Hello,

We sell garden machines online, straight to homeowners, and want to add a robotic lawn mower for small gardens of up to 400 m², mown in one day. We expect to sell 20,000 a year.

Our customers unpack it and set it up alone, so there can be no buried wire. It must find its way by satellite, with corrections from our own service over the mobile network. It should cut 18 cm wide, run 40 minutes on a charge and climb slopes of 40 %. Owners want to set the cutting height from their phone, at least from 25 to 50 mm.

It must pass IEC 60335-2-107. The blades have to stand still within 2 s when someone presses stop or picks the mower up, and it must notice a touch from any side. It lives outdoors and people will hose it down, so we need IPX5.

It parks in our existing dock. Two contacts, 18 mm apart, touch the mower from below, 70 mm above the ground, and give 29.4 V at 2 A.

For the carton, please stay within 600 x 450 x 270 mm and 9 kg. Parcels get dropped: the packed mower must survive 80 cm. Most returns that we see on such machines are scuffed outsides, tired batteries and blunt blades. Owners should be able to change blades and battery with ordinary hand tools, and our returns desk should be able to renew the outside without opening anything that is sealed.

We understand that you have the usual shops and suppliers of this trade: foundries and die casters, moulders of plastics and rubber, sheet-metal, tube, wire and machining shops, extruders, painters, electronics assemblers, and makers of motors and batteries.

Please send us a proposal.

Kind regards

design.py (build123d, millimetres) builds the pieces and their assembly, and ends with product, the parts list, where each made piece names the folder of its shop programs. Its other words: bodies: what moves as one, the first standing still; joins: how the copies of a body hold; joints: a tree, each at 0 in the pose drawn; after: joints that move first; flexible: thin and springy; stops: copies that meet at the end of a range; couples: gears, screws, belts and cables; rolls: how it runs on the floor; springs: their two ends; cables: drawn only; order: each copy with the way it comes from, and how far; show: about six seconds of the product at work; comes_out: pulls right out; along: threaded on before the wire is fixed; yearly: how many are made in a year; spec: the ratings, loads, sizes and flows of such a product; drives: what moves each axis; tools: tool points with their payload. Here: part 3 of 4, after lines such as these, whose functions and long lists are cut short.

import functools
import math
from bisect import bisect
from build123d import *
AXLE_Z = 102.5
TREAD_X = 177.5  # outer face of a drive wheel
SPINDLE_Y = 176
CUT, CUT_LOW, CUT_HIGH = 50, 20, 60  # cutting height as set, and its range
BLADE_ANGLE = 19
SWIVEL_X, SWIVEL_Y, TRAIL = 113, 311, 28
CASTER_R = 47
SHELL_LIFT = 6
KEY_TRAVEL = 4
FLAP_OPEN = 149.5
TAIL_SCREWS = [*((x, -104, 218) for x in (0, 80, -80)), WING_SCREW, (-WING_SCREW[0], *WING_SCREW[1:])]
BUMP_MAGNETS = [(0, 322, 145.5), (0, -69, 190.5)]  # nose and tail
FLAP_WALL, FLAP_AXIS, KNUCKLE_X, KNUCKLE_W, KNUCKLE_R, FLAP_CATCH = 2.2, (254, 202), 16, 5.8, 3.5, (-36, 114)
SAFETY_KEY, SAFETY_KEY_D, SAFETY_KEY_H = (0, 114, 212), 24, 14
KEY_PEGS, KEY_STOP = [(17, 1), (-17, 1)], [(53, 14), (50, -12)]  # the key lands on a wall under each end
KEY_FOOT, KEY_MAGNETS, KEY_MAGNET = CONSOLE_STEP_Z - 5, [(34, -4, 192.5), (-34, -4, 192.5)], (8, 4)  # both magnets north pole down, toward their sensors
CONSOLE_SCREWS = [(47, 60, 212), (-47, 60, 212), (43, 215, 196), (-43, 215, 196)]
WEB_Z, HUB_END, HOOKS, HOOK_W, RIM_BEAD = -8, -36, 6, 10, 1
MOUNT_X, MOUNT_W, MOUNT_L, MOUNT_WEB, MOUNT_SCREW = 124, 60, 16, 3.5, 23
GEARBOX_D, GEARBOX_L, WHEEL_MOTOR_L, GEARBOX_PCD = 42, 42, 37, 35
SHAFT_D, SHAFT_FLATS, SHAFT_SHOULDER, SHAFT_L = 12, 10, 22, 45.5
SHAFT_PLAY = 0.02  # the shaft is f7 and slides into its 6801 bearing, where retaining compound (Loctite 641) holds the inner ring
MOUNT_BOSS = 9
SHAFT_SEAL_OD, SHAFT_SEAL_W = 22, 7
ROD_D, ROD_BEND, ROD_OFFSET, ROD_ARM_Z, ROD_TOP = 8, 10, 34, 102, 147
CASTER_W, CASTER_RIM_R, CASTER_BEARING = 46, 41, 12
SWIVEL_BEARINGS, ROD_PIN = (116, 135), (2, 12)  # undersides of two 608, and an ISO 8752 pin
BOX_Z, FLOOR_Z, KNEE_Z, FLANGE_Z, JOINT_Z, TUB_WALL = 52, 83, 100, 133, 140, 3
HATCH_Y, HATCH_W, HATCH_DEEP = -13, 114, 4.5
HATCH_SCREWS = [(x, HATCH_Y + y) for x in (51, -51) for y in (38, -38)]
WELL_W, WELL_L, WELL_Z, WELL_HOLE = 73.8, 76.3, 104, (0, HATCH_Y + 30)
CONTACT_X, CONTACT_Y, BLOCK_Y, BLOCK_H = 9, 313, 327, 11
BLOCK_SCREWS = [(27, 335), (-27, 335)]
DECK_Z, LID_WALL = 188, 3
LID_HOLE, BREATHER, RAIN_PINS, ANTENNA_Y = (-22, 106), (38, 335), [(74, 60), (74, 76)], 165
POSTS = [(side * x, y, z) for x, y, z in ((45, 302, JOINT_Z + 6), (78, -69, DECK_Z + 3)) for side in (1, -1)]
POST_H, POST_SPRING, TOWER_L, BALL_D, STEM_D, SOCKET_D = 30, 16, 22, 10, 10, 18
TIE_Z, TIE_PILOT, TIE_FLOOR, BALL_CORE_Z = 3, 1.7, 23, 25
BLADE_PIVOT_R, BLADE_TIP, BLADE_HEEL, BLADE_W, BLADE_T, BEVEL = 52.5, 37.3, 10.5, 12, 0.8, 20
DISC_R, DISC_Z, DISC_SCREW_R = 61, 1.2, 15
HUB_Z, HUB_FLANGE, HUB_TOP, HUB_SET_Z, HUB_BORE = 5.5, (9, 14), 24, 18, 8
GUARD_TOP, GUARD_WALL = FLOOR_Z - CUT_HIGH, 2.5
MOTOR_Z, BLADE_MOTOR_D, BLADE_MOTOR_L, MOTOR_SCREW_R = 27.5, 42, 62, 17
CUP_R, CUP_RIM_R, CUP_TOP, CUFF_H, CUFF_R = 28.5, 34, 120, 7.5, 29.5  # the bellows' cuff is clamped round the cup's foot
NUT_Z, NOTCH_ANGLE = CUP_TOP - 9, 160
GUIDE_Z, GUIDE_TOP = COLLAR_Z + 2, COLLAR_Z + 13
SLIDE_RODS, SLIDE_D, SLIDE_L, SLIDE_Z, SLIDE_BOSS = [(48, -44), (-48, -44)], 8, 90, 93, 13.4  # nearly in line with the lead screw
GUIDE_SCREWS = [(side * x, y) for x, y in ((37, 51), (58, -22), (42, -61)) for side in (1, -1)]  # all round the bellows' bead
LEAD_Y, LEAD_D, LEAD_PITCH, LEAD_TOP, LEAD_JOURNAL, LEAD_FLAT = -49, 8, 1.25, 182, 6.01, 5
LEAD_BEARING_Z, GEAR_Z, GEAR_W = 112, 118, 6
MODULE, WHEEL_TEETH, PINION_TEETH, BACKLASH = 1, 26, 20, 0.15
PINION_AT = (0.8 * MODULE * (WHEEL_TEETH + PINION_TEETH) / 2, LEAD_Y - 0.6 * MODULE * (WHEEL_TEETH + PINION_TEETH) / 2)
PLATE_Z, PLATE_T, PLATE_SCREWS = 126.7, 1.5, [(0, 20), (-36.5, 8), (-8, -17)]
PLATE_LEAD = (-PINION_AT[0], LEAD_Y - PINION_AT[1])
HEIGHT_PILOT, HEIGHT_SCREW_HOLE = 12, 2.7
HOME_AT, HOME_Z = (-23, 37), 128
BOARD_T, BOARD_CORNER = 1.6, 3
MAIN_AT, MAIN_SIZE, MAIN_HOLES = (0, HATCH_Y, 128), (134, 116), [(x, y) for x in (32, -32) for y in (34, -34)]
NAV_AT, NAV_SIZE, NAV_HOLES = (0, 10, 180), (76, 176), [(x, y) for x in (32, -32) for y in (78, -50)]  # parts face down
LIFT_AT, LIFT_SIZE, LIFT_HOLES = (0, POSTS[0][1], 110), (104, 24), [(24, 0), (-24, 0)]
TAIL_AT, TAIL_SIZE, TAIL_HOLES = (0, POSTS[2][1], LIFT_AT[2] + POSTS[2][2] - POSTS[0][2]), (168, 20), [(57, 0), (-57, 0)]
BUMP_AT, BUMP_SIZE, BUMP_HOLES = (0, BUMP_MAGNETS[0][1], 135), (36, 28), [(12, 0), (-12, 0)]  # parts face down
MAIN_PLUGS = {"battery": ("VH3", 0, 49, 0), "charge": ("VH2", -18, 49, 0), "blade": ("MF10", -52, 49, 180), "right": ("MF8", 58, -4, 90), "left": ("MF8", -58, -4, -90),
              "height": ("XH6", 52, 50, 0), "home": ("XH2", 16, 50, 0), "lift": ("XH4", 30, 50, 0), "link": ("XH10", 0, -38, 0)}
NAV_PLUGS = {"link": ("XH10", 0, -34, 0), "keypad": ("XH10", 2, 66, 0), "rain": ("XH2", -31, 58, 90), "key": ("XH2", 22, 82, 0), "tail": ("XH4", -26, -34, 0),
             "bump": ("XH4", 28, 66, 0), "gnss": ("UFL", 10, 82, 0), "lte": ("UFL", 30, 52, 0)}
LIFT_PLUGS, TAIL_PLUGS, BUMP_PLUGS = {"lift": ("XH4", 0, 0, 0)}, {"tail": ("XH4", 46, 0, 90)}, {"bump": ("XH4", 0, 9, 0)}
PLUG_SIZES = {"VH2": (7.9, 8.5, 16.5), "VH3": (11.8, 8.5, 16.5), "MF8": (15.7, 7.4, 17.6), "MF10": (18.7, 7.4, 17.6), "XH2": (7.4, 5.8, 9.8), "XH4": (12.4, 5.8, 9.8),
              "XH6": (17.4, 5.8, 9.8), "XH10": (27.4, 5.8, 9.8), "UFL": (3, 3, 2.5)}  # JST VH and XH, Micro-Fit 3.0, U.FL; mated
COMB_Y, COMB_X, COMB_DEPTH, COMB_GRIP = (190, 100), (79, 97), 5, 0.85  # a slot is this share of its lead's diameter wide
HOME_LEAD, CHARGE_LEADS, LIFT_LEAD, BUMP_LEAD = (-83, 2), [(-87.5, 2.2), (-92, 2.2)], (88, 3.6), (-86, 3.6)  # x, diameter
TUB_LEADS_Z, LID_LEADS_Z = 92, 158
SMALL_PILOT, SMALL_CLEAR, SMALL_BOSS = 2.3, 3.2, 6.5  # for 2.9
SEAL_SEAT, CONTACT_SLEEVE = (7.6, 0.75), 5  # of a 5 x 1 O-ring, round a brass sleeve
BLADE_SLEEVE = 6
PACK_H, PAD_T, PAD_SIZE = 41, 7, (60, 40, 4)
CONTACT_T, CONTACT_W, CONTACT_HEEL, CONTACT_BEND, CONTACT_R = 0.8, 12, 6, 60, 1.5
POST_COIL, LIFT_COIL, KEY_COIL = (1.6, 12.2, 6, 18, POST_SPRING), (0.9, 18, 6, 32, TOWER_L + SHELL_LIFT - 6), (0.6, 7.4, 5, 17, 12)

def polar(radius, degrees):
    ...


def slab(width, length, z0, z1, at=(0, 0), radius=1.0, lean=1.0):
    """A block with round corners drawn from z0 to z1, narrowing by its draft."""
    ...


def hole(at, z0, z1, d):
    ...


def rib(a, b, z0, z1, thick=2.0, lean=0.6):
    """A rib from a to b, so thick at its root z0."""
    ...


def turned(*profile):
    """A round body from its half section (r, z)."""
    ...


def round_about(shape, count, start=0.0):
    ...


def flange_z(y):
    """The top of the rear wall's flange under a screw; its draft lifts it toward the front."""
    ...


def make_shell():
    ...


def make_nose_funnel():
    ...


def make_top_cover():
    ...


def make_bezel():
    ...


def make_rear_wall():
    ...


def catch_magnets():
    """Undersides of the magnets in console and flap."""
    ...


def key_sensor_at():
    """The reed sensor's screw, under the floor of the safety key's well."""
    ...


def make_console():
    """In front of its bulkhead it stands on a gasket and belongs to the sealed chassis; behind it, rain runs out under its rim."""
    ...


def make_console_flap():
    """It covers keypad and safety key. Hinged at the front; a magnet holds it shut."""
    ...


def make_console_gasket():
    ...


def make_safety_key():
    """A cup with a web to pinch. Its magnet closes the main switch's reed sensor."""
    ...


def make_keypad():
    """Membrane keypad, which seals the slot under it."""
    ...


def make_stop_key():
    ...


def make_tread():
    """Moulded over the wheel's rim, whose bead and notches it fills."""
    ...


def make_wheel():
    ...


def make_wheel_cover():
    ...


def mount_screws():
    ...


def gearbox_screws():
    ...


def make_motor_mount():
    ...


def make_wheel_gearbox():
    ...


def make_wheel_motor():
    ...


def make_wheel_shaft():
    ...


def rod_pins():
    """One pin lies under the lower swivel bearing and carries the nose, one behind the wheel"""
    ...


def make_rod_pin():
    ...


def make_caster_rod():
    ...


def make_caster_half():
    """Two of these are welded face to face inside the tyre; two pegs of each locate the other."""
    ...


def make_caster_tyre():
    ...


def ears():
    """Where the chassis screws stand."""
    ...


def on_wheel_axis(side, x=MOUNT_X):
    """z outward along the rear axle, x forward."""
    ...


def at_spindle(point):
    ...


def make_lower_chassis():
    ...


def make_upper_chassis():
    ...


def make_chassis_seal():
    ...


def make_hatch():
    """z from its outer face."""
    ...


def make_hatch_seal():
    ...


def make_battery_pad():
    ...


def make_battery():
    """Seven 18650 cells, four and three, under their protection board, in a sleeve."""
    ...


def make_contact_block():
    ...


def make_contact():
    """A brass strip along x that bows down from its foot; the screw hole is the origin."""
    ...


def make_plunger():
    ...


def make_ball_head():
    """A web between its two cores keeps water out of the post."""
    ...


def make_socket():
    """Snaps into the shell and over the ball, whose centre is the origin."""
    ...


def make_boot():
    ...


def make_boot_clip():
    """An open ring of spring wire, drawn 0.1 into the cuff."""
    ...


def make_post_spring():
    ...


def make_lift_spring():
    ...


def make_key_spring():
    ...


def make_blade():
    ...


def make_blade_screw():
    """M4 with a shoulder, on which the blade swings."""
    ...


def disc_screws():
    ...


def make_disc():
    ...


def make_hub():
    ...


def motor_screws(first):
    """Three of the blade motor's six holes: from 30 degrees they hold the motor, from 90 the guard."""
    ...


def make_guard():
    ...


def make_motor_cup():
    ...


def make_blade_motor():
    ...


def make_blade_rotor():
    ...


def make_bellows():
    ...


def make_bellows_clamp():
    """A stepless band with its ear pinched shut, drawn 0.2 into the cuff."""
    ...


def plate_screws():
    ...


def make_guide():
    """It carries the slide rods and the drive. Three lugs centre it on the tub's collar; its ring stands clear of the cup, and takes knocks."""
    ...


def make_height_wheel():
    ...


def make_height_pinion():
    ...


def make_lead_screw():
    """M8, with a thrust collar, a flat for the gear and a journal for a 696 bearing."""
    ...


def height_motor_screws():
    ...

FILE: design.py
def plate_outline():
    """Corners (x, y, radius) round the pinion's axis."""
    return [(13, 25, 4), (-26, 25, 6), (-45, 8, 4), (-8, -25, 4), (13, -12, 10)]


def make_motor_plate():
    with BuildPart() as plate:
        with BuildSketch() as flat:
            Polygon(*(p[:2] for p in plate_outline()), align=None)
            for x, y, radius in plate_outline():
                fillet(flat.vertices().sort_by_distance((x, y))[0], radius)
            Circle(HEIGHT_PILOT / 2 + 0.05, mode=Mode.SUBTRACT)
            with Locations(*height_motor_screws()):
                Circle(HEIGHT_SCREW_HOLE / 2, mode=Mode.SUBTRACT)
            with Locations(PLATE_LEAD):
                Circle(LEAD_D / 2 + 0.5, mode=Mode.SUBTRACT)
            with Locations(*PLATE_SCREWS):
                Circle(SMALL_CLEAR / 2, mode=Mode.SUBTRACT)
        extrude(amount=PLATE_T)
    return plate.part


def make_height_gearbox():
    """Shaft down, from its face at z = 0."""
    with BuildPart() as gearbox:
        add(turned((2.03, -2), (HEIGHT_PILOT / 2, -2), (HEIGHT_PILOT / 2, 0), (11, 0), (11, 21.7), (0, 21.7), (0, 9), (3.03, 9), (3.03, 6), (2.03, 6)))
        add([hole(p, 0, 4, 2.5) for p in height_motor_screws()], mode=Mode.SUBTRACT)
    return gearbox.part


def make_slide_rod():
    r = SLIDE_D / 2
    with BuildPart() as rod:
        add(turned((0, 0), (r - 0.5, 0), (r, 1.5), (r, SLIDE_L - 1.5), (r - 0.5, SLIDE_L), (0, SLIDE_L)))
    return rod.part


def make_height_motor():
    with BuildPart() as motor:
        add(turned((0, 21.7), (10.9, 21.7), (10.9, 46), (10, 46), (10, 52), (0, 52)))
    return motor.part


def make_height_shaft():
    with BuildPart() as shaft:
        add(turned((0, -12), (1.7, -12), (2, -11.7), (2, 6.03), (3, 6.03), (3, 8.97), (0, 8.97)))
        add(rib((1.5, 0), (3, 0), -12, -3.5, 6, 0), mode=Mode.SUBTRACT)
    return shaft.part


# ---------------------------------------------------------------- boards and bought parts
def board(size, holes):
    with BuildPart() as bare:
        with BuildSketch():
            RectangleRounded(*size, BOARD_CORNER)
            with Locations(*holes):
                Circle(SMALL_CLEAR / 2, mode=Mode.SUBTRACT)
        extrude(amount=BOARD_T)
    return bare.part


def make_main_board():
    with BuildPart() as bare:
        add(board(MAIN_SIZE, MAIN_HOLES))
        for kind, x, y, _ in (MAIN_PLUGS["battery"], MAIN_PLUGS["charge"]):  # pins of the JST VH headers
            with Locations((x, y)), GridLocations(3.96, 0, int(kind[2]), 1):
                Cylinder(0.85, 4, mode=Mode.SUBTRACT)
    return bare.part


def make_navigation_board():
    return board(NAV_SIZE, NAV_HOLES)


def make_lift_board():
    return board(LIFT_SIZE, LIFT_HOLES)


def make_tail_board():
    return board(TAIL_SIZE, TAIL_HOLES)


def make_bump_board():
    return board(BUMP_SIZE, BUMP_HOLES)


def make_plug(kind):
    """A keyed header with its plug latched in."""
    width, depth, height = PLUG_SIZES[kind]
    with BuildPart() as plug:
        add([slab(width, depth, 0, height * 0.65, radius=0.5, lean=0), slab(width - 0.8, depth - 1, 0, height, radius=0.5, lean=0)])
        if height > 5:
            add(slab(3, 2, height * 0.4, height * 0.9, (0, depth / 2), 0.5, 0))
    return plug.part


def make_screw(standard, d, length):
    """The face that bears on the work is the origin, and the shank points down."""
    r = d / 2
    head = {"TAPPING": [(0.95 * d, 0), (0.95 * d, 0.48 * d), (0.63 * d, 0.83 * d)], "ISO7380": [(0.95 * d if d < 6 else 5.25, 0), (0.95 * d if d < 6 else 5.25, 0.08 * d), (0.8 * d, 0.3 * d), (0.4 * d, 0.55 * d)],
            "ISO4762": [(0.75 * d + 0.5, 0), (0.75 * d + 0.5, 0.9 * d), (0.75 * d + 0.25, d)], "ISO10642": [(r, -0.62 * d), (1.12 * d, 0)], "ISO4026": [(r, 0)]}[standard]
    point = (0.1 * d, 0.8 * d) if standard == "TAPPING" else (0.39 * d, 0.12 * d)
    top = head[-1][1]
    with BuildPart() as screw:
        add(turned(*dict.fromkeys([(0, -length), (point[0], -length), (r, point[1] - length), (r, head[0][1]), *head, (0, top)])))
        with BuildSketch(Plane.XY.offset(top)):
            RegularPolygon(0.3 * d, 6, major_radius=False)
        extrude(amount=-0.33 * d, mode=Mode.SUBTRACT)
    return screw.part


def make_ring(inside, outside, height):
    """Washers, bearing rings, seals and magnets, standing on z = 0."""
    with BuildPart() as part:
        with BuildSketch():
            Circle(outside / 2)
            if inside:
                Circle(inside / 2, mode=Mode.SUBTRACT)
        extrude(amount=height)
    return part.part


def make_outer_ring(inside, outside, width):
    """A ball bearing's outer ring with its balls and seals."""
    r, lip = inside / 2 + 0.03, outside / 2 - (outside - inside) / 6
    with BuildPart() as race:
        add(turned((r, 0.3), (lip, 0.3), (lip, 0), (outside / 2, 0), (outside / 2, width), (lip, width), (lip, width - 0.3), (r, width - 0.3)))
    return race.part


def make_nut(d, flats, height):
    with BuildPart() as nut:
        with BuildSketch():
            RegularPolygon(flats / 2, 6, major_radius=False)
            Circle(d / 2, mode=Mode.SUBTRACT)
        extrude(amount=height)
    return nut.part


def make_shaft_seal():
    r, w = (SHAFT_D - SHAFT_PLAY) / 2, SHAFT_SEAL_W
    h = SHAFT_SEAL_OD / 2 - r  # the room between shaft and housing
    ring = [(0.93, 0), (1, 0.1), (1, 0.9), (0.93, 1), (0.76, 1), (0.72, 0.95), (0.72, 0.28)]
    # the lip touches the shaft at 0.72 of the width: steep (45 deg) on the oil side, shallow (25 deg) on the air side
    lip = [(0.3, 0.28), (0.25, 0.42), (0.3, 0.56), (0.3, 0.76), (0.36, 0.8), (0.36, 0.88), (0.3, 0.95), (0.23, 0.95), (0, 0.72), (0.205, 0.28), (0.22, 0)]
    with BuildPart() as seal:
        with BuildSketch(Plane.XZ):
            with BuildLine():
                Polyline(*[(r + a * h, b * w) for a, b in ring], *[(r + a * w, b * w) for a, b in lip], close=True)
            make_face()
            with Locations((r + 0.34 * w, 0.66 * w)):
                Circle(0.07 * w)  # the garter spring, in its groove, a little to the air side of the edge
        revolve(axis=Axis.Z)
    return seal.part


def make_o_ring(bore, cord):
    with BuildPart() as seal:
        Torus((bore + cord) / 2, cord / 2)
    return seal.part


def make_push_on():
    """A toothed push-on washer for an 8 rod."""
    with BuildPart() as washer:
        add(turned((ROD_D / 2 - 0.02, 1), (5, 0), (7.5, 0), (7.5, 0.3), (5.1, 0.3), (ROD_D / 2 - 0.02, 1.3)))
    return washer.part


def make_terminal():
    with BuildPart() as lug:
        add([make_ring(3.2, 6, 0.8), rib((2, 0), (6, 0), 0, 0.8, 3, 0), rib((5, 0), (12, 0), 0, 3.4, 3.4, 0)])
    return lug.part


def make_breather():
    """Its four legs snap under the panel, and draw the O-ring under its head down."""
    with BuildPart() as vent:
        add(turned((4.9, -6), (5.6, -6), (6.5, -LID_WALL - 0.5), (6.5, -LID_WALL), (5.95, -LID_WALL), (5.95, 1.1), (7.8, 1.1), (7.8, 0), (8.5, 0), (8.5, 4), (7, 5.5), (0, 5.5), (0, 3), (4.9, 3)))
        add(round_about(rib((3, 0), (8, 0), -7, 0, 1.5, 0), 4), mode=Mode.SUBTRACT)
    return vent.part


def make_gnss_antenna():
    """Stacked ceramic patches on their ground plane."""
    with BuildPart() as antenna:
        add([hole((0, 0), 0, 2, 72), slab(42, 42, 2, 8, radius=4, lean=0), slab(30, 30, 8, 12, radius=3, lean=0)])
    return antenna.part


def make_lte_antenna():
    with BuildPart() as antenna:
        add(slab(15, 70, 0, 0.8, lean=0))
    return antenna.part


def make_reed_sensor(length):
    with BuildPart() as sensor:
        add(slab(length, 7, 0, 3.5, (length / 2 - 4, 0), lean=0) - hole((0, 0), 0, 3.5, SMALL_CLEAR))
    return sensor.part


# ---------------------------------------------------------------- places
FLIP = Rot(180, 0, 0)
SIDES = (1, -1)  # right, left
CUTTER = Pos(0, SPINDLE_Y, CUT)
ROTOR = CUTTER * Rot(0, 0, BLADE_ANGLE)
GUIDE_AT = Pos(0, SPINDLE_Y)
MESH = math.degrees(math.atan2(PINION_AT[1] - LEAD_Y, PINION_AT[0]))
LEAD = GUIDE_AT * Pos(0, LEAD_Y) * Rot(0, 0, MESH)
HEIGHT_MOTOR = GUIDE_AT * Pos(*PINION_AT, PLATE_Z + PLATE_T)
PINION_TURN = Rot(0, 0, MESH + 180 + 180 / PINION_TEETH)
SWIVELS = [Pos(side * SWIVEL_X, SWIVEL_Y) for side in SIDES]
CASTERS = [Location(Plane((side * SWIVEL_X, SWIVEL_Y - TRAIL, CASTER_R), x_dir=(0, 1, 0), z_dir=(1, 0, 0))) for side in SIDES]
CASTER_SIDES = [place * turn for place in CASTERS for turn in (Rot(), FLIP)]
WHEELS = [on_wheel_axis(side, TREAD_X) for side in SIDES]
DRIVES = [on_wheel_axis(side) for side in SIDES]
BLADES = [ROTOR * Rot(0, 0, 90 * i) * Pos(BLADE_PIVOT_R, 0) for i in range(4)]
MAIN, NAV, LIFT, TAIL, BUMP = Pos(MAIN_AT), Pos(NAV_AT) * Rot(0, 180, 0), Pos(LIFT_AT), Pos(TAIL_AT), Pos(BUMP_AT) * Rot(0, 180, 0)
PLUGS = {f"{where} {name}": (kind, place * Pos(x, y, BOARD_T) * Rot(0, 0, turn))
         for where, place, plugs in (("main", MAIN, MAIN_PLUGS), ("nav", NAV, NAV_PLUGS), ("lift", LIFT, LIFT_PLUGS), ("tail", TAIL, TAIL_PLUGS), ("bump", BUMP, BUMP_PLUGS))
         for name, (kind, x, y, turn) in plugs.items()}
UNDER_DECK = DECK_Z - LID_WALL
PACK_Z = BOX_Z + 6
PACK_PLUG = (-31, HATCH_Y + 24 + PLUG_SIZES["VH3"][0] / 2, PACK_Z + PACK_H - 1.5)  # on the edge of the protection board


def plugs_of(kind):
    return [place for k, place in PLUGS.values() if k == kind]


if __name__ == "__main__":
    shell, top_cover, bezel, nose_funnel, rear_wall = make_shell(), make_top_cover(), make_bezel(), make_nose_funnel(), make_rear_wall()
    console, keypad, stop_key, key_spring = make_console(), make_keypad(), make_stop_key(), make_key_spring()
    console_flap, console_gasket, safety_key, key_sensor = make_console_flap(), make_console_gasket(), make_safety_key(), make_reed_sensor(28)
    lower_chassis, upper_chassis, chassis_seal = make_lower_chassis(), make_upper_chassis(), make_chassis_seal()
    hatch, hatch_seal, battery, battery_pad = make_hatch(), make_hatch_seal(), make_battery(), make_battery_pad()
    contact_block, contact, terminal = make_contact_block(), make_contact(), make_terminal()
    tread, wheel, wheel_cover, motor_mount = make_tread(), make_wheel(), make_wheel_cover(), make_motor_mount()
    wheel_gearbox, wheel_motor, wheel_shaft, o_ring = make_wheel_gearbox(), make_wheel_motor(), make_wheel_shaft(), make_o_ring(48, 2)
    caster_rod, caster_half, caster_tyre, push_on = make_caster_rod(), make_caster_half(), make_caster_tyre(), make_push_on()
    rod_pin, cup_seal, screw_seal = make_rod_pin(), make_o_ring(42, 5), make_o_ring(5, 1)
    sealing_washer, spring_washer, contact_sleeve = make_ring(3.2, 7, 0.5), make_ring(3.1, 6.2, 0.8), make_ring(3.2, CONTACT_SLEEVE, TUB_WALL)
    tie_sleeve, blade_sleeve = make_ring(2.3, 3, POST_SPRING - 5 - TIE_Z), make_ring(4.2, BLADE_SLEEVE, 3)
    slide_rod, bellows_clamp = make_slide_rod(), make_bellows_clamp()
    plunger, ball_head, socket, boot, boot_clip = make_plunger(), make_ball_head(), make_socket(), make_boot(), make_boot_clip()
    post_spring, lift_spring = make_post_spring(), make_lift_spring()
    blade, blade_screw, disc, hub, guard = make_blade(), make_blade_screw(), make_disc(), make_hub(), make_guard()
    motor_cup, blade_motor, blade_rotor, bellows, guide = make_motor_cup(), make_blade_motor(), make_blade_rotor(), make_bellows(), make_guide()
    lead_screw, height_wheel, height_pinion, motor_plate = make_lead_screw(), make_height_wheel(), make_height_pinion(), make_motor_plate()
    height_gearbox, height_motor, height_shaft, home_sensor = make_height_gearbox(), make_height_motor(), make_height_shaft(), make_reed_sensor(19)
    main_board, navigation_board, lift_board, tail_board, bump_board = make_main_board(), make_navigation_board(), make_lift_board(), make_tail_board(), make_bump_board()
    gnss_antenna, lte_antenna, breather, breather_seal = make_gnss_antenna(), make_lte_antenna(), make_breather(), make_o_ring(12, 1.5)
    plug_vh2, plug_vh3, plug_mf8, plug_mf10, plug_ufl = (make_plug(kind) for kind in ("VH2", "VH3", "MF8", "MF10", "UFL"))
    plug_xh2, plug_xh4, plug_xh6, plug_xh10 = (make_plug(kind) for kind in ("XH2", "XH4", "XH6", "XH10"))
    inner_608, outer_608 = make_ring(8, 12.5, 7), make_outer_ring(12.5, 22, 7)
    inner_6801, outer_6801 = make_ring(12, 14.9, 5), make_outer_ring(14.9, 21, 5)
    inner_696, outer_696 = make_ring(6, 8.9, 5), make_outer_ring(8.9, 15, 5)
    shaft_seal, swivel_spacer = make_shaft_seal(), make_ring(8.1, 11, SWIVEL_BEARINGS[1] - SWIVEL_BEARINGS[0] - 7)
    magnet, key_magnet, wheel_washer, hub_washer = make_ring(0, 6, 3), make_ring(0, *KEY_MAGNET), make_ring(6.4, 18, 1.6), make_ring(4.3, 12, 1)
    long_screw, short_screw = make_screw("TAPPING", 3.9, 16), make_screw("TAPPING", 3.9, 13)
    small_screw, nav_screw, tie_screw = make_screw("TAPPING", 2.9, 9.5), make_screw("TAPPING", 2.9, 8), make_screw("TAPPING", 2.2, 19)
    m3_cap, m25_button, m3_button, m3_sealing = make_screw("ISO4762", 3, 8), make_screw("ISO7380", 2.5, 5), make_screw("ISO7380", 3, 8), make_screw("ISO7380", 3, 10)
    m4_short, m4_long, m6_button = make_screw("ISO7380", 4, 8), make_screw("ISO7380", 4, 14), make_screw("ISO7380", 6, 16)
    m4_sunk, m4_set = make_screw("ISO10642", 4, 12), make_screw("ISO4026", 4, 4)
    m3_nut, m4_nut, m8_nut = make_nut(3, 5.5, 2.4), make_nut(4, 7, 5), make_nut(8, 13, 6.8)
    home = Location((0, 0, 0))
    contacts = [Pos(side * CONTACT_X, CONTACT_Y, FLOOR_Z) for side in SIDES]
    terminals = [p * Pos(0, 0, TUB_WALL) * Rot(0, 0, -90) for p in contacts] + [Pos(*p, UNDER_DECK) * Rot(0, 180, 0) for p in RAIN_PINS]
    swivel_bearings = [p * Pos(0, 0, z) for p in SWIVELS for z in SWIVEL_BEARINGS]
    caster_bearings = [p * Pos(0, 0, CASTER_BEARING) for p in CASTER_SIDES]
    magnets = [*(Pos(p) * Pos(0, 0, -TOWER_L - SHELL_LIFT - 2.5) for p in POSTS), *map(Pos, BUMP_MAGNETS), CUTTER * Pos(*HOME_AT, CUP_TOP - 3),
               *map(Pos, catch_magnets()), Pos(SAFETY_KEY)]
    under_key = Pos(key_sensor_at()) * Rot(0, 180, 0)
    assembly = Compound(children=[
        home * lower_chassis,  # Lower chassis-1
        home * upper_chassis,  # Upper chassis-1
        home * chassis_seal,  # Chassis seal-1
        *[Pos(*p, JOINT_Z - 4) * FLIP * long_screw for p in ears()],  # Chassis screw
        Pos(*BREATHER, JOINT_Z + LID_WALL) * breather,  # Breather-1
        Pos(*BREATHER, JOINT_Z + LID_WALL + 0.55) * breather_seal,  # Breather seal-1
        Pos(0, HATCH_Y, BOX_Z) * hatch,  # Hatch-1
        Pos(0, HATCH_Y, BOX_Z + 3) * hatch_seal,  # Hatch seal-1

        *[Pos(*p, BOX_Z + 1.2) * FLIP * short_screw for p in HATCH_SCREWS],  # Hatch screw
        Pos(0, HATCH_Y, PACK_Z) * battery,  # Battery-1
        Location(Plane(PACK_PLUG, x_dir=(0, 1, 0), z_dir=(1, 0, 0))) * plug_vh3,  # Pack plug-1
        Pos(0, HATCH_Y - 2, PACK_Z + PACK_H) * battery_pad,  # Battery pad-1
        home * contact_block,  # Contact block-1
        *[Pos(*p, FLOOR_Z - 3.5) * FLIP * short_screw for p in BLOCK_SCREWS],  # Block screw
        *[p * Rot(0, 0, 90) * contact for p in contacts],  # Contact
        *[p * Pos(0, 0, -CONTACT_T) * FLIP * m3_sealing for p in contacts],  # Contact screw
        *[p * contact_sleeve for p in contacts],  # Contact sleeve
        *[Pos(*p, DECK_Z + 0.5) * m3_button for p in RAIN_PINS],  # Rain electrode
        *[Pos(*p, DECK_Z) * sealing_washer for p in RAIN_PINS],  # Electrode seal
        *[p * Pos(0, 0, 0.25) * screw_seal for p in contacts],  # Screw seal
        *[p * terminal for p in terminals],  # Terminal
        *[p * Pos(0, 0, 0.8) * spring_washer for p in terminals[:2]],  # Terminal washer
        *[p * Pos(0, 0, z) * m3_nut for p, z in zip(terminals, (1.6, 1.6, 0.8, 0.8))],  # Terminal nut
        *[p * motor_mount for p in DRIVES],  # Motor mount
        *[p * Pos(0, 0, 0.5) * o_ring for p in DRIVES],  # Mount seal
        *[p * Pos(*q, MOUNT_BOSS + 3) * short_screw for p in DRIVES for q in mount_screws()],  # Mount screw
        *[p * wheel_gearbox for p in DRIVES],  # Wheel gearbox
        *[p * wheel_motor for p in DRIVES],  # Wheel motor
        *[p * wheel_shaft for p in DRIVES],  # Wheel shaft
        *[p * Pos(*q, MOUNT_WEB) * sealing_washer for p in DRIVES for q in gearbox_screws()],  # Sealing washer
        *[p * Pos(*q, MOUNT_WEB + 0.5) * m3_cap for p in DRIVES for q in gearbox_screws()],  # Gearbox screw
        *[p * Pos(0, 0, MOUNT_WEB) * outer_6801 for p in DRIVES],  # Axle bearing outer
        *[p * Pos(0, 0, MOUNT_WEB) * inner_6801 for p in DRIVES],  # Axle bearing inner
        *[p * Pos(0, 0, MOUNT_L) * FLIP * shaft_seal for p in DRIVES],  # Shaft seal
        *[p * wheel for p in WHEELS],  # Wheel
        *[p * tread for p in WHEELS],  # Tread
        *[p * wheel_cover for p in WHEELS],  # Wheel cover
        *[p * Pos(0, 0, WEB_Z) * wheel_washer for p in WHEELS],  # Wheel washer
        *[p * Pos(0, 0, WEB_Z + 1.6) * m6_button for p in WHEELS],  # Wheel screw
        *[p * caster_rod for p in SWIVELS],  # Caster rod
        *[p * outer_608 for p in swivel_bearings],  # Swivel bearing outer
        *[p * inner_608 for p in swivel_bearings],  # Swivel bearing inner
        *[p * Pos(0, 0, SWIVEL_BEARINGS[0] + 7) * swivel_spacer for p in SWIVELS],  # Swivel spacer
        *[p * q * rod_pin for p in SWIVELS for q in rod_pins()],  # Rod pin
        *[p * Pos(0, 0, SWIVEL_BEARINGS[1] + 7) * push_on for p in SWIVELS],  # Swivel clip
        *[p * caster_half for p in CASTER_SIDES],  # Caster half
        *[p * caster_tyre for p in CASTERS],  # Caster tyre
        *[p * outer_608 for p in caster_bearings],  # Caster bearing outer
        *[p * inner_608 for p in caster_bearings],  # Caster bearing inner
        *[p * Pos(0, 0, 7) * push_on for p in caster_bearings[1::2]],  # Caster clip
        GUIDE_AT * guide,  # Guide-1
        *[GUIDE_AT * Pos(*p, GUIDE_Z + 3) * short_screw for p in GUIDE_SCREWS],  # Guide screw
        *[GUIDE_AT * Pos(*p, SLIDE_Z) * slide_rod for p in SLIDE_RODS],  # Slide rod
        GUIDE_AT * bellows,  # Bellows-1
        CUTTER * Pos(0, 0, GUARD_TOP + 2) * bellows_clamp,  # Bellows clamp-1
        LEAD * Pos(0, 0, LEAD_BEARING_Z) * outer_696,  # Lead bearing outer-1
        LEAD * Pos(0, 0, LEAD_BEARING_Z) * inner_696,  # Lead bearing inner-1
        LEAD * lead_screw,  # Lead screw-1
        LEAD * Pos(0, 0, GEAR_Z) * height_wheel,  # Height wheel-1
        GUIDE_AT * Pos(*PINION_AT, GEAR_Z) * PINION_TURN * height_pinion,  # Height pinion-1
        GUIDE_AT * Pos(*PINION_AT, PLATE_Z) * motor_plate,  # Motor plate-1
        *[GUIDE_AT * Pos(*p, PLATE_Z + PLATE_T) * small_screw for p in plate_screws()],  # Plate screw
        HEIGHT_MOTOR * height_gearbox,  # Height gearbox-1
        HEIGHT_MOTOR * height_motor,  # Height motor-1
        HEIGHT_MOTOR * PINION_TURN * height_shaft,  # Height shaft-1
        *[HEIGHT_MOTOR * Pos(*p, -PLATE_T) * FLIP * m25_button for p in height_motor_screws()],  # Height motor screw
        GUIDE_AT * Pos(HOME_AT[0] - 11, HOME_AT[1], HOME_Z) * home_sensor,  # Home sensor-1
        GUIDE_AT * Pos(HOME_AT[0] - 11, HOME_AT[1], HOME_Z + 3.5) * small_screw,  # Sensor screw-1
        under_key * key_sensor,  # Key sensor-1
        under_key * Pos(0, 0, 3.5) * small_screw,  # Sensor screw-2
        CUTTER * motor_cup,  # Motor cup-1
        CUTTER * Pos(0, LEAD_Y, NUT_Z + 0.2) * Rot(0, 0, 30) * m8_nut,  # Lead nut-1
        CUTTER * blade_motor,  # Blade motor-1
        CUTTER * Pos(0, 0, MOTOR_Z + 2.5) * cup_seal,  # Cup seal-1
        ROTOR * blade_rotor,  # Blade rotor-1
        *[CUTTER * Pos(*p, GUARD_TOP + 0.1) * FLIP * m4_sunk for p in motor_screws(30)],  # Motor screw
        CUTTER * guard,  # Guard-1
        *[CUTTER * Pos(*p, GUARD_TOP - GUARD_WALL) * FLIP * m4_long for p in motor_screws(90)],  # Guard screw
        ROTOR * hub,  # Hub-1
        ROTOR * Pos(*polar(7.5, 45), HUB_SET_Z) * Rot(0, 0, 45) * Rot(0, 90, 0) * m4_set,  # Set screw-1
        ROTOR * Pos(0, 0, HUB_Z - 1) * hub_washer,  # Hub washer-1
        ROTOR * Pos(0, 0, HUB_Z - 1) * FLIP * m4_short,  # Hub screw-1
        ROTOR * disc,  # Disc-1
        *[ROTOR * Pos(*p, HUB_FLANGE[0] - 3) * FLIP * m4_short for p in disc_screws()],  # Disc screw
        *[p * blade for p in BLADES],  # Blade
        *[p * FLIP * blade_screw for p in BLADES],  # Blade screw
        *[p * Pos(0, 0, DISC_Z) * blade_sleeve for p in BLADES],  # Blade sleeve
        *[p * Pos(0, 0, DISC_Z + 3) * Rot(0, 0, 30) * m4_nut for p in BLADES],  # Blade nut
        MAIN * main_board,  # Main board-1
        NAV * navigation_board,  # Navigation board-1
        LIFT * lift_board,  # Lift board-1
        TAIL * tail_board,  # Tail board-1
        BUMP * bump_board,  # Bump board-1
        *[MAIN * Pos(*p, BOARD_T) * small_screw for p in MAIN_HOLES],  # Main board screw
        *[NAV * Pos(*p, BOARD_T) * nav_screw for p in NAV_HOLES],  # Navigation board screw
        *[at * Pos(*p) * FLIP * small_screw for at, holes in ((LIFT, LIFT_HOLES), (TAIL, TAIL_HOLES)) for p in holes],  # Lift board screw
        *[BUMP * Pos(*p, BOARD_T) * nav_screw for p in BUMP_HOLES],  # Bump board screw
        *[p * plug_vh3 for p in plugs_of("VH3")],  # Battery plug
        *[p * plug_vh2 for p in plugs_of("VH2")],  # Charge plug
        *[p * plug_mf8 for p in plugs_of("MF8")],  # Motor plug
        *[p * plug_mf10 for p in plugs_of("MF10")],  # Blade plug
        *[p * plug_xh6 for p in plugs_of("XH6")],  # Height plug
        *[p * plug_xh2 for p in plugs_of("XH2")],  # Sensor plug
        *[p * plug_xh4 for p in plugs_of("XH4")],  # Lift plug
        *[p * plug_xh10 for p in plugs_of("XH10")],  # Link plug
        *[p * plug_ufl for p in plugs_of("UFL")],  # Antenna plug
        Pos(0, ANTENNA_Y, DECK_Z) * gnss_antenna,  # GNSS antenna-1
        Pos(-70, ANTENNA_Y - 10, UNDER_DECK) * FLIP * lte_antenna,  # LTE antenna-1
        Pos(0, 0, DECK_Z) * console_gasket,  # Console gasket-1
        home * console,  # Console-1
        home * keypad,  # Keypad-1
        home * console_flap,  # Console flap-1
        *[Pos(side * KNUCKLE_X, *FLAP_AXIS) * Rot(0, 90, 0) * rod_pin for side in SIDES],  # Flap pin
        Pos(SAFETY_KEY) * safety_key,  # Safety key-1
        *[Pos(p) * Pos(0, 0, -3) * FLIP * short_screw for p in CONSOLE_SCREWS],  # Console screw
        home * stop_key,  # Stop key-1
        *[Pos(p) * key_magnet for p in KEY_MAGNETS],  # Key magnet
        *[Pos(*p, DECK_Z) * key_spring for p in KEY_PEGS],  # Key spring
        *[Pos(p) * plunger for p in POSTS],  # Plunger
        *[Pos(p) * Pos(0, 0, -TOWER_L - SHELL_LIFT) * lift_spring for p in POSTS],  # Lift spring
        *[Pos(p) * post_spring for p in POSTS],  # Post spring
        *[Pos(p) * ball_head for p in POSTS],  # Ball head
        *[Pos(p) * Pos(0, 0, TIE_Z) * FLIP * tie_screw for p in POSTS],  # Tie screw
        *[Pos(p) * Pos(0, 0, TIE_Z) * tie_sleeve for p in POSTS],  # Tie sleeve
        *[Pos(p) * boot for p in POSTS],  # Boot
        *[Pos(p) * Pos(0, 0, -1.5) * boot_clip for p in POSTS],  # Boot clip
        *[Pos(p) * Pos(0, 0, POST_H) * socket for p in POSTS],  # Socket
        *[p * magnet for p in magnets],  # Magnet
        home * shell,  # Shell-1
        home * nose_funnel,  # Nose funnel-1
        home * bezel,  # Bezel-1
        home * top_cover,  # Top cover-1
        home * rear_wall,  # Rear wall-1
        *[Pos(x, y, flange_z(y) - 3) * FLIP * long_screw for x, y, _ in TAIL_SCREWS],  # Tail screw
    ])


# ---------------------------------------------------------------- product
GREY, DARK, BLACK = "#6c6b6d plastic", "#454447 plastic", "#232325 plastic"
UP, DOWN, RIGHT, LEFT, FORE, AFT = [0, 0, 1], [0, 0, -1], [1, 0, 0], [-1, 0, 0], [0, 1, 0], [0, -1, 0]
# The PP of the shell and of the other unfilled pieces is a UV-stabilised impact copolymer
MADE = {"Shell": ("PP", GREY), "Top cover": ("ASA", "#f7b12a plastic"), "Bezel": ("ASA", GREY), "Nose funnel": ("PP", GREY), "Rear wall": ("PP", GREY),
        "Console": ("ASA", "#333437 plastic"), "Console flap": ("ASA", "#333437 plastic"), "Console gasket": ("foam", "black foam"), "Safety key": ("ASA", "#d62c26 plastic"),
        "Stop key": ("ASA", "#d62c26 plastic"), "Lower chassis": ("PP-GF30", DARK), "Upper chassis": ("ASA", DARK),
        "Hatch": ("PP-GF30", DARK), "Hatch seal": ("foam", "black foam"), "Battery pad": ("foam", "black foam"),
        "Contact block": ("PA6-GF30", DARK), "Contact": ("brass C260", "brass"), "Motor mount": ("PA6-GF30", DARK), "Wheel": ("PP-GF30", BLACK),
        "Tread": ("TPE", "#484a48 rubber"), "Wheel cover": ("ASA", "#3c3a3d plastic"), "Caster rod": ("stainless steel 304", "stainless steel"),
        "Caster half": ("PP", DARK), "Caster tyre": ("rubber EPDM", "black rubber"), "Guide": ("PA6-GF30", BLACK), "Bellows": ("rubber EPDM", "black rubber"),
        "Lead screw": ("stainless steel 304", "stainless steel"), "Height wheel": ("acetal (POM)", "white plastic"), "Height pinion": ("PA6", BLACK),
        "Motor plate": ("galvanised steel DX51D", "zinc steel"), "Motor cup": ("PA6-GF30", BLACK), "Guard": ("PP", "#5a5657 plastic"),
        "Hub": ("aluminium 6061-T6", "aluminium"), "Disc": ("PA6-GF30", DARK), "Blade": ("stainless steel 420", "stainless steel"),
        "Blade screw": ("bolt steel 23MnB4", "zinc steel"), "Main board": ("FR4", "green"), "Navigation board": ("FR4", "green"), "Lift board": ("FR4", "green"),
        "Tail board": ("FR4", "green"), "Bump board": ("FR4", "green"),
        "Plunger": ("acetal (POM)", BLACK), "Ball head": ("acetal (POM)", BLACK), "Socket": ("rubber EPDM", "black rubber"), "Boot": ("rubber EPDM", "black rubber"),
        "Post spring": ("stainless steel 304", "stainless steel"), "Lift spring": ("stainless steel 304", "stainless steel"),
        "Key spring": ("stainless steel 304", "stainless steel")}
STANDARD = {"TAPPING 3.9x16": ["Chassis screw", "Tail screw"], "TAPPING 3.9x13": ["Hatch screw", "Block screw", "Mount screw", "Guide screw", "Console screw"],
            "TAPPING 2.9x9.5": ["Plate screw", "Sensor screw", "Main board screw", "Lift board screw"], "TAPPING 2.9x8": ["Navigation board screw", "Bump board screw"], "TAPPING 2.2x19": ["Tie screw"],
            "ISO7380 M3x8": ["Rain electrode"], "ISO4032 M3": ["Terminal nut"], "ISO4762 M3x8": ["Gearbox screw"], "ISO7380 M6x16": ["Wheel screw"],
            "ISO7380 M2.5x5": ["Height motor screw"], "ISO4032 M8": ["Lead nut"], "ISO10642 M4x12": ["Motor screw"], "ISO7380 M4x14": ["Guard screw"],
            "ISO7380 M4x8": ["Hub screw", "Disc screw"], "ISO4026 M4x4": ["Set screw"], "ISO10511 M4": ["Blade nut"], "MAGNET 6x3": ["Magnet"], "MAGNET 8x4": ["Key magnet"],
            "ORING 48x2": ["Mount seal"], "ORING 42x5": ["Cup seal"], "ORING 5x1": ["Screw seal"], "ORING 12x1.5": ["Breather seal"], "NYLON M3": ["Sealing washer", "Electrode seal"]}
STAINLESS = ["Rain electrode", "Gearbox screw", "Wheel screw", "Motor screw", "Guard screw", "Hub screw", "Disc screw", "Set screw"]
WHEEL_UNIT = "brushless planetary gear motor 42 mm, 24 V 20 W, 139:1, 36 rpm, 3 N m, with Hall sensors, lead through its end cap"
BLADE_UNIT = "brushless motor 42 mm, 24 V 60 W, 3000 rpm, 0.19 N m, with Hall sensors, winding thermistor and sealed bearings"
HEIGHT_UNIT = "planetary gear motor 22 mm, 24 V 3 W, 200 rpm, 0.09 N m, with encoder"


def unit(name, material, finish, grams, threads=()):
    return {"bought": name, "material": material, "finish": finish, "grams": grams, **({"threads": threads} if threads else {})}


def tapped(d, pitch, places, z0, z1, male=False):
    return [{"male": male, "d": d, "pitch": pitch, "from": [*p, z0], "to": [*p, z1]} for p in places]


def each(name, *numbers):
    """Copies by their numbers."""
    return [f"{name}-{n}" for n in numbers]


def upto(name, count):
    return each(name, *range(1, count + 1))


def put(copies, way=None, travel=40):
    return {"put": copies if isinstance(copies, list) else [copies], **({"from": way, "travel": travel} if way else {})}


def built(name, steps, way, travel):
    """A group that is put together aside, and then put in."""
    return [{"group": name, "steps": steps}, put("@" + name, way, travel)]


def bearing(name, n=1):
    return [f"{name} bearing outer-{n}", f"{name} bearing inner-{n}"]


def plug_copy(name):
    kind = PLUGS[name][0]
    piece = {"VH3": "Battery", "VH2": "Charge", "MF8": "Motor", "MF10": "Blade", "XH6": "Height", "XH2": "Sensor", "XH4": "Lift", "XH10": "Link", "UFL": "Antenna"}[kind]
    return f"{piece} plug-{[n for n in PLUGS if PLUGS[n][0] == kind].index(name) + 1}"


def plugs_on(where):
    return [plug_copy(name) for name in PLUGS if name.startswith(where)]


def at_plug(name, into=True, aside=0.0):
    """A cable's end on a plug."""
    kind, place = PLUGS[name]
    return (*(round(v, 2) for v in (place * Pos(aside, 0, PLUG_SIZES[kind][2])).position), [round(v) * (-1 if into else 1) for v in place.z_axis.direction])


def cable(d, colour, *points, on=()):
    """Points (x, y, z, direction); on names the bodies of the first, the rest lie on the chassis."""
    return {"d": d, "finish": colour + " rubber", "through": [[body, list(p[:3]), p[3]] for p, body in zip(points, [*on, *["chassis"] * len(points)])]}


def in_combs(lead, z=TUB_LEADS_Z):
    """A lead's way aft through its two slots."""
    return [(lead[0], y, z, AFT) for y in COMB_Y]


def hinge(name, on, moves, at, axis, **more):
    return {"name": name, "type": "hinge", "on": on, "moves": moves, "at": [round(v, 3) for v in at], "axis": axis, **more}


def drive_steps(n, out):
    back, screws = [-v for v in out], range(4 * n - 3, 4 * n + 1)
    return [*built(f"drive {n}", [put(f"Motor mount-{n}"), put(bearing("Axle", n), out), put([f"Wheel gearbox-{n}", f"Wheel motor-{n}", f"Wheel shaft-{n}"], back, 60),
                                  put(each("Sealing washer", *screws), out), put(each("Gearbox screw", *screws), out),
                                  put(f"Shaft seal-{n}", out), put(f"Mount seal-{n}", back, 90)], out, 100), put(each("Mount screw", *screws), out)]


def caster_steps(n):
    a, b = 2 * n - 1, 2 * n
    wheel_steps = [put(f"Caster tyre-{n}"), put(f"Caster half-{a}", RIGHT), put(f"Caster half-{b}", LEFT), put(bearing("Caster", a), RIGHT), put(bearing("Caster", b), LEFT)]
    return [put(bearing("Swivel", a), DOWN), put(f"Swivel spacer-{n}", UP), put(bearing("Swivel", b), UP), {"group": f"caster wheel {n}", "steps": wheel_steps},
            *built(f"caster {n}", [put(f"Caster rod-{n}"), *(put(f"Rod pin-{k}", [round(-v, 4) for v in pin.z_axis.direction], 15) for k, pin in zip((a, b), rod_pins())),
                                   put(f"@caster wheel {n}", LEFT, 55), put(f"Caster clip-{n}", LEFT)], DOWN, 50), put(f"Swivel clip-{n}", UP)]


def wheel_steps(n, out):
    return [*built(f"wheel {n}", [put(f"Wheel-{n}"), put(f"Tread-{n}", out)], out, 40), put(f"Wheel washer-{n}", out), put(f"Wheel screw-{n}", out), put(f"Wheel cover-{n}", out)]


PINION_Y, LEAD_AT = SPINDLE_Y + PINION_AT[1], [0, SPINDLE_Y + LEAD_Y, GEAR_Z]
NOTCH_WAY = [*(round(v, 3) for v in polar(1, NOTCH_ANGLE)), 0]
HANDS = [(1, "right", 1), (2, "left", -1)]

product = {
    "name": "Robotic lawn mower, 18 cm cut",
    "yearly": 20000,
    "pieces": {
        **{name: {"folder": name.lower().replace(" ", "_"), "material": material, "finish": finish} for name, (material, finish) in MADE.items()},
        **{name: {"bought": size, **({"finish": "stainless steel"} if name in STAINLESS else {})} for size, names in STANDARD.items() for name in names},
        **{f"{name} bearing {race}": unit(f"sealed ball bearing {size}", "bearing steel 100Cr6", "steel", grams)
           for name, size, weights in (("Swivel", "608-2RS, 8 x 22 x 7", (8, 4)), ("Caster", "608-2RS, 8 x 22 x 7", (8, 4)), ("Axle", "6801-2RS, 12 x 21 x 5", (4, 2)),
                                       ("Lead", "696-2RS, 6 x 15 x 5", (2.6, 1.3)))
           for race, grams in zip(("outer", "inner"), weights)},
        "Wheel gearbox": unit(WHEEL_UNIT, "steel", "steel", 240, tapped(3, 0.5, gearbox_screws(), 0, -7)),
        "Wheel motor": unit(WHEEL_UNIT, "steel", "black paint", 210),
        "Wheel shaft": unit(WHEEL_UNIT, "steel C45", "steel", 50, tapped(6, 1, [(0, 0)], SHAFT_L, SHAFT_L - 16)),
        "Blade motor": unit(BLADE_UNIT, "steel", "aluminium", 300, tapped(4, 0.7, motor_screws(30) + motor_screws(90), MOTOR_Z, MOTOR_Z + 9)),
        "Blade rotor": unit(BLADE_UNIT, "steel C45", "steel", 120, tapped(4, 0.7, [(0, 0)], HUB_Z + 0.5, HUB_Z + 11.5)),
        "Height gearbox": unit(HEIGHT_UNIT, "steel", "steel", 33, tapped(2.5, 0.45, height_motor_screws(), 0, 4)),
        "Height motor": unit(HEIGHT_UNIT, "steel", "zinc steel", 46),
        "Height shaft": unit(HEIGHT_UNIT, "steel C45", "steel", 2),
        "Battery": unit("lithium-ion battery pack 25.2 V 2 Ah, 7 cells 18650, with protection board and thermistor", "plastic", "#2a5db0 plastic", 350),
        "Chassis seal": unit("EPDM foam sealing cord 3.6 x 5.4", "foam", "black foam", 8),
        "Shaft seal": unit("rotary shaft seal 12 x 22 x 7, type A, nbr", "rubber", "black rubber", 4.1),
        "Swivel spacer": unit("bearing spacer 8.1 x 11 x 12", "steel", "zinc steel", 4),
        "Wheel washer": unit("large washer ISO7093 M6, 18 x 1.6", "steel", "zinc steel", 3),
        "Hub washer": unit("large washer ISO7093 M4, 12 x 1", "steel", "zinc steel", 1),
        "Swivel clip": {**unit("push-on retaining clip for an 8 mm rod", "spring steel", "stainless steel", 0.4), "flexible": True},
        "Caster clip": {**unit("push-on retaining clip for an 8 mm rod", "spring steel", "stainless steel", 0.4), "flexible": True},
        "Boot clip": {**unit("wire spring clip for a 16.5 boot, wire 1.2", "stainless spring steel 301", "stainless steel", 0.5), "flexible": True},
        **dict.fromkeys(("Rod pin", "Flap pin"), unit("slotted spring pin ISO 8752 2 x 12, stainless, 2.8 kN", "stainless spring steel 301", "stainless steel", 0.2)),
        "Slide rod": unit("ground dowel pin DIN 7, 8 m6 x 90, stainless", "stainless steel 304", "stainless steel", 36),
        "Bellows clamp": {**unit("stepless ear clamp 59 x 5 x 0.5, stainless", "stainless steel 304", "stainless steel", 4), "flexible": True},
        "Tie sleeve": unit("spacer sleeve 2.3 x 3 x 8", "brass", "brass", 0.2),
        "Blade sleeve": unit("spacer sleeve 4.2 x 6 x 3, stainless", "stainless steel 304", "stainless steel", 0.3),
        "Contact sleeve": unit("spacer sleeve 3.2 x 5 x 3, tinned", "brass", "tin", 0.3),
        "Contact screw": unit("self-sealing button head screw M3 x 10, O-ring under its head, stainless", "stainless steel 304", "stainless steel", 0.7, tapped(3, 0.5, [(0, 0)], 0, -10, True)),
        "Terminal washer": unit("spring lock washer DIN 127 M3, stainless", "stainless spring steel 301", "stainless steel", 0.1),
        "Terminal": unit("crimp ring terminal M3", "copper", "tin", 0.6),
        "Breather": unit("snap-in membrane vent for a 12 mm hole", "PA6", "black plastic", 1.5),
        "Keypad": {**unit("self-adhesive membrane keypad, 6 keys and 3 LEDs", "PET", "#3a4745 plastic", 8), "flexible": True},
        "GNSS antenna": unit("active GNSS patch antenna L1/L2 3.3 V on a 72 mm ground plane, self-adhesive", "ceramic", "#d8cdb4 paint", 75),
        "LTE antenna": unit("self-adhesive LTE antenna 70 x 15", "PET", "black plastic", 2),
        "Home sensor": unit("reed sensor 30 V 0.5 A in a flange case", "PA6", "black plastic", 2),
        "Key sensor": unit("reed sensor 100 V 0.5 A in a long flange case", "PA6", "black plastic", 3),
        **dict.fromkeys(("Battery plug", "Pack plug"), unit("connector JST VH 3-pin, header and plug, 10 A", "PA6", "white plastic", 2)),
        "Charge plug": unit("connector JST VH 2-pin, header and plug, 10 A", "PA6", "white plastic", 1.5),
        "Motor plug": unit("connector Micro-Fit 3.0 8-pin, header and plug, 7 A", "PA6", "black plastic", 3),
        "Blade plug": unit("connector Micro-Fit 3.0 10-pin, header and plug, 7 A", "PA6", "black plastic", 3.5),
        "Height plug": unit("connector JST XH 6-pin, header and plug, 3 A", "PA6", "white plastic", 1),
        "Sensor plug": unit("connector JST XH 2-pin, header and plug, 3 A", "PA6", "white plastic", 0.5),
        "Lift plug": unit("connector JST XH 4-pin, header and plug, 3 A", "PA6", "white plastic", 0.8),
        "Link plug": unit("connector JST XH 10-pin, header and plug, 3 A", "PA6", "white plastic", 1.7),
        "Antenna plug": unit("coaxial connector U.FL, socket and plug", "brass", "brass", 0.1)},
    "bodies": {
        "chassis": [],
        **{f"{hand} wheel": [f"{name}-{n}" for name in ("Wheel", "Tread", "Wheel cover", "Wheel washer", "Wheel screw", "Wheel shaft", "Axle bearing inner")] for n, hand, _ in HANDS},
        **{f"{hand} caster": [*(f"{name}-{n}" for name in ("Caster rod", "Swivel spacer", "Swivel clip", "Caster clip")),
                              *(f"{name}-{k}" for name in ("Swivel bearing inner", "Caster bearing inner", "Rod pin") for k in (2 * n - 1, 2 * n))]
           for n, hand, _ in HANDS},
        **{f"{hand} caster wheel": [f"Caster tyre-{n}", *each("Caster half", 2 * n - 1, 2 * n), *each("Caster bearing outer", 2 * n - 1, 2 * n)] for n, hand, _ in HANDS},
        "cutting unit": ["Motor cup-1", "Lead nut-1", "Magnet-7", "Blade motor-1", "Cup seal-1", "Bellows clamp-1", "Guard-1", *upto("Motor screw", 3), *upto("Guard screw", 3)],
        "disc": ["Blade rotor-1", "Hub-1", "Set screw-1", "Hub washer-1", "Hub screw-1", "Disc-1", *upto("Disc screw", 4), *upto("Blade screw", 4), *upto("Blade sleeve", 4),
                 *upto("Blade nut", 4)],
        **{f"blade {n}": [f"Blade-{n}"] for n in range(1, 5)},
        "lead screw": ["Lead screw-1", "Height wheel-1", "Lead bearing inner-1"],
        "height rotor": ["Height shaft-1", "Height pinion-1"],
        "stop key": ["Stop key-1", *upto("Key magnet", 2)],
        "flap": ["Console flap-1", "Magnet-9", *upto("Flap pin", 2)],
        "safety key": ["Safety key-1", "Magnet-10"],
        "shell": ["Shell-1", "Nose funnel-1", "Bezel-1", "Top cover-1", "Rear wall-1", *upto("Tail screw", len(TAIL_SCREWS)), *upto("Magnet", 6),
                  *(copy for name in ("Socket", "Ball head", "Post spring", "Plunger", "Tie screw", "Tie sleeve") for copy in upto(name, 4))]},

    "joins": [
        *([f"{a}-{n}", f"{b}-{n}", how] for n in (1, 2) for a, b, how in (
            ("Tread", "Wheel", "overmould"), ("Wheel cover", "Wheel", "snap"), ("Axle bearing outer", "Motor mount", "press"), ("Axle bearing inner", "Wheel shaft", "glue"),
            ("Shaft seal", "Motor mount", "press"), ("Swivel clip", "Caster rod", "clamp"), ("Caster clip", "Caster rod", "clamp"))),
        *([f"{a}-{k}", b if b[-1].isdigit() else f"{b}-{(k + 1) // 2}", how] for k in range(1, 5) for a, b, how in (
            ("Swivel bearing outer", "Lower chassis-1", "press"), ("Rod pin", "Caster rod", "press"), ("Socket", "Shell-1", "snap"), ("Blade nut", "Disc-1", "press"),
            ("Blade sleeve", "Disc-1", "press"))),
        *([f"{a}-{k}", f"{b}-{k}", how] for k in range(1, 5) for a, b, how in (
            ("Caster bearing outer", "Caster half", "press"), ("Socket", "Ball head", "snap"), ("Boot clip", "Boot", "clamp"), ("Magnet", "Plunger", "press"))),
        *([f"{a}-{n}", b, how] for n in (1, 2) for a, b, how in (("Slide rod", "Guide-1", "press"), ("Flap pin", "Console flap-1", "press"), ("Key magnet", "Stop key-1", "glue"))),
        ["Caster half-1", "Caster half-2", "weld"], ["Caster half-3", "Caster half-4", "weld"],
        ["Lead bearing outer-1", "Guide-1", "press"], ["Lead bearing inner-1", "Lead screw-1", "press"], ["Height pinion-1", "Height shaft-1", "press"],
        ["Lead nut-1", "Motor cup-1", "press"], ["Magnet-5", "Shell-1", "press"], ["Magnet-6", "Shell-1", "press"], ["Magnet-7", "Motor cup-1", "glue"],
        ["Magnet-8", "Console-1", "glue"], ["Magnet-9", "Console flap-1", "glue"], ["Magnet-10", "Safety key-1", "glue"],
        ["Console gasket-1", "Upper chassis-1", "glue"], ["Bellows clamp-1", "Motor cup-1", "clamp"],  # the latter through the bellows' cuff
        ["Breather-1", "Upper chassis-1", "snap"], ["Battery pad-1", "Battery-1", "glue"], ["Keypad-1", "Console-1", "glue"], ["GNSS antenna-1", "Upper chassis-1", "glue"], ["LTE antenna-1", "Upper chassis-1", "glue"],
        ["Pack plug-1", "Battery-1", "solder"], ["Nose funnel-1", "Shell-1", "weld"], ["Top cover-1", "Shell-1", "snap"],
        *([plug, board_copy, "solder"] for where, board_copy in (("main", "Main board-1"), ("nav", "Navigation board-1"), ("lift", "Lift board-1"), ("tail", "Tail board-1"), ("bump", "Bump board-1"))
          for plug in plugs_on(where))],
    "joints": [
        *(hinge(f"{hand} wheel", "chassis", f"{hand} wheel", (side * MOUNT_X, 0, AXLE_Z), LEFT) for _, hand, side in HANDS),
        *(hinge(f"{hand} swivel", "chassis", f"{hand} caster", (side * SWIVEL_X, SWIVEL_Y, SWIVEL_BEARINGS[1]), UP) for _, hand, side in HANDS),
        *(hinge(f"{hand} caster wheel", f"{hand} caster", f"{hand} caster wheel", (side * SWIVEL_X, SWIVEL_Y - TRAIL, CASTER_R), LEFT) for _, hand, side in HANDS),
        {"name": "height", "type": "slide", "on": "chassis", "moves": "cutting unit", "at": [*at_spindle(SLIDE_RODS[0]), CUT + CUP_TOP - 15], "axis": UP, "range": [CUT_LOW - CUT, CUT_HIGH - CUT]},
        hinge("lead screw", "chassis", "lead screw", LEAD_AT, DOWN),
        hinge("height rotor", "chassis", "height rotor", (PINION_AT[0], PINION_Y, GEAR_Z), DOWN),
        hinge("spindle", "cutting unit", "disc", (0, SPINDLE_Y, CUT + MOTOR_Z), DOWN),
        *(hinge(f"blade {n}", "disc", f"blade {n}", place.position, UP, holds_by="load") for n, place in enumerate(BLADES, 1)),
        {"name": "stop key", "type": "slide", "on": "chassis", "moves": "stop key", "at": [*KEY_PEGS[0], DECK_Z + 15], "axis": DOWN, "range": [0, KEY_TRAVEL]},
        hinge("flap", "chassis", "flap", (0, *FLAP_AXIS), LEFT, range=[0, FLAP_OPEN], holds_by="hand"),
        {"name": "safety key", "type": "slide", "on": "chassis", "moves": "safety key", "at": list(SAFETY_KEY), "axis": UP, "range": [0, 30], "comes_out": True, "after": {"flap": FLAP_OPEN}},
        {"name": "shell lift", "type": "slide", "on": "chassis", "moves": "shell", "at": list(POSTS[0]), "axis": UP, "range": [0, SHELL_LIFT]}],
    "stops": [{"joint": "height", "at": CUT_LOW - CUT, "between": ["Motor cup-1", "Guide-1"]}, {"joint": "height", "at": CUT_HIGH - CUT, "between": ["Guard-1", "Lower chassis-1"]},
              {"joint": "stop key", "at": 0, "between": ["Stop key-1", "Console-1"]}, {"joint": "stop key", "at": KEY_TRAVEL, "between": ["Stop key-1", "Upper chassis-1"]},
              {"joint": "flap", "at": 0, "between": ["Console flap-1", "Console-1"]}, {"joint": "flap", "at": FLAP_OPEN, "between": ["Console flap-1", "Bezel-1"]},
              {"joint": "safety key", "at": 0, "between": ["Safety key-1", "Console-1"]},
              {"joint": "shell lift", "at": 0, "between": ["Post spring-1", "Upper chassis-1"]}, {"joint": "shell lift", "at": SHELL_LIFT, "between": ["Plunger-1", "Upper chassis-1"]}],
    "couples": [{"follows": "lead screw", "drive": "height", "ratio": 360 / LEAD_PITCH, "between": ["Lead screw-1", "Lead nut-1"]},
                {"follows": "height rotor", "drive": "lead screw", "ratio": -WHEEL_TEETH / PINION_TEETH, "between": ["Height pinion-1", "Height wheel-1"]}],
    "drives": [*({"joint": f"{hand} wheel", "by": [f"Wheel gearbox-{n}", f"Wheel shaft-{n}"], "rated": 3, "peak": 6, "speed": 205} for n, hand, _ in HANDS),
               {"joint": "spindle", "by": ["Blade motor-1", "Blade rotor-1"], "rated": 0.19, "peak": 0.35, "speed": 2850 * 6},
               {"joint": "height", "by": ["Height gearbox-1", "Height shaft-1"], "rated": 100, "peak": 120, "speed": 3.2}],
    "tools": [{"on": "Disc-1", "at": [0, SPINDLE_Y, CUT], "payload_kg": 0}],
    "rolls": {"along": FORE, "wheels": [*([f"{hand} wheel", f"Tread-{n}"] for n, hand, _ in HANDS), *([f"{hand} caster wheel", f"Caster tyre-{n}"] for n, hand, _ in HANDS)]},
    "springs": [
        *({"copy": f"Key spring-{n}", "from": ["chassis", [*p, DECK_Z]], "to": ["stop key", [*p, DECK_Z + KEY_COIL[4]]]} for n, p in enumerate(KEY_PEGS, 1)),
        *({"copy": f"Lift spring-{n}", "from": ["shell", [x, y, z - TOWER_L - SHELL_LIFT]], "to": ["chassis", [x, y, z - 6]]} for n, (x, y, z) in enumerate(POSTS, 1)),
        *({"copy": f"Boot-{n}", "from": ["chassis", [x, y, z - 3]], "to": ["shell", [x, y, z + POST_SPRING + 3.8]]} for n, (x, y, z) in enumerate(POSTS, 1)),
        {"copy": "Bellows-1", "from": ["cutting unit", [0, SPINDLE_Y, CUT + GUARD_TOP + 0.5]], "to": ["chassis", [0, SPINDLE_Y, GUIDE_Z]]}],
    # Rails: pack 25.2 V (29.4 V on charge) through a 10 A fuse and the main switch, a transistor that the safety key's reed sensor turns on (2 cores); 10 A peak.
    # Main board: 5 V 1 A from a converter, which stops under 19 V, and 3.3 V 0.1 A from a regulator. Navigation board: 3.3 V 1 A from a converter, 1.8 V 10 mA for the modem.
    # Wheel motors (0.9 A, limited to 1.8 A) and blade motor (2.8 A, limited to 5 A): an AMT49413 controller each, with six 60 V 40 A transistors and a measuring shunt;
    # one cable each with phases, 5 V and three Hall lines, the blade motor's also with its thermistor, by which the processor eases off from 85 C.
    # Height motor (0.2 A, limited to 0.24 A): a DRV8871 H-bridge; 6 cores with its encoder. Home sensor: a processor input, 2 cores.
    # Charge contacts: 29.4 V 2 A through a diode, a shunt and a switch of the processor's. Lift and tail boards: a Hall switch under each of the four posts, 4 cores each.
    # Navigation board: two stop sensors, tail bump sensor, tilt sensor, keypad (10 cores), rain electrodes, bump board (4 cores), RTK receiver and modem with a coaxial lead each.
    # Link between the two, 10 cores: 5 V, serial line, and the stop, start, safety key and two tail lines.
    # Any lift line brakes the disc at once. The stop key, the tilt sensor's interrupt (picked up by the grip, or tipped) or a lift of 1 s clears a latch. Gates then short
    # all three motors' windings, whatever the processor does: the disc stands in 0.5 s and the wheels stay braked. Only the start key's own wire sets the latch again.
    "cables": [
        # The pack's leads have 80 of slack in the tub, so that it comes out of its well and is unplugged there
        *(cable(d, colour, (PACK_PLUG[0] + PLUG_SIZES["VH3"][2], PACK_PLUG[1] + x, PACK_PLUG[2], RIGHT), (x * 0.7 - 1, WELL_HOLE[1] + x, WELL_Z + 4, UP), (x, 34, 119, FORE),
                (x + 14, 62 - x, 98, [0.3, 0.8, -0.4]), (x + 20, 80, 112, UP), (x + 6, 64, 138, [-0.2, -0.5, 0.8]), (x, 48, 160, AFT), at_plug("main battery", aside=x))
          for d, colour, x in ((2.6, "red", -4), (1.2, "white", 0), (2.6, "black", 4))),
        # A wheel motor's lead leaves by its end cap, so that plug and lead go ahead of it through the tub's bore
        *(cable(5, "black", (side * (MOUNT_X - GEARBOX_L - WHEEL_MOTOR_L), -2, AXLE_Z + 13, [-side, 0, 0]), (side * 23, 20, 116, FORE), (side * 44, 50, 112, [side, 0.5, 0]),
                (side * 68, 60, 132, UP), (side * 68, 58, 150, UP), (side * 62, 22, 172, AFT), at_plug(f"main {hand}")) for _, hand, side in HANDS),
        cable(4.5, "black", *((*at_spindle([round(v, 2) for v in polar(r, NOTCH_ANGLE)]), CUT + z, way) for r, z, way in (
                  (6, MOTOR_Z + BLADE_MOTOR_L, UP), (6, CUP_TOP - 16, UP), (22, CUP_TOP - 0.5, NOTCH_WAY), (37, CUP_TOP - 0.5, NOTCH_WAY))),
              (-72, 165, 156, AFT), (-72, 120, 150, AFT), (-52, 62, 166, AFT), at_plug("main blade"), on=["cutting unit"] * 4),
        cable(4, "grey", (PINION_AT[0] + 10, PINION_Y, 176.5, RIGHT), (50, 92, 168, AFT), (52, 52, 154, AFT), at_plug("main height")),
        cable(HOME_LEAD[1], "grey", (HOME_AT[0] - 15, SPINDLE_Y + HOME_AT[1], HOME_Z + 1.8, LEFT), (-72, 210, 112, [-0.6, -0.2, -0.8]), *in_combs(HOME_LEAD),
              (-45, 76, 116, [0.8, -0.2, 0.5]), (16, 52, 152, AFT), at_plug("main home")),
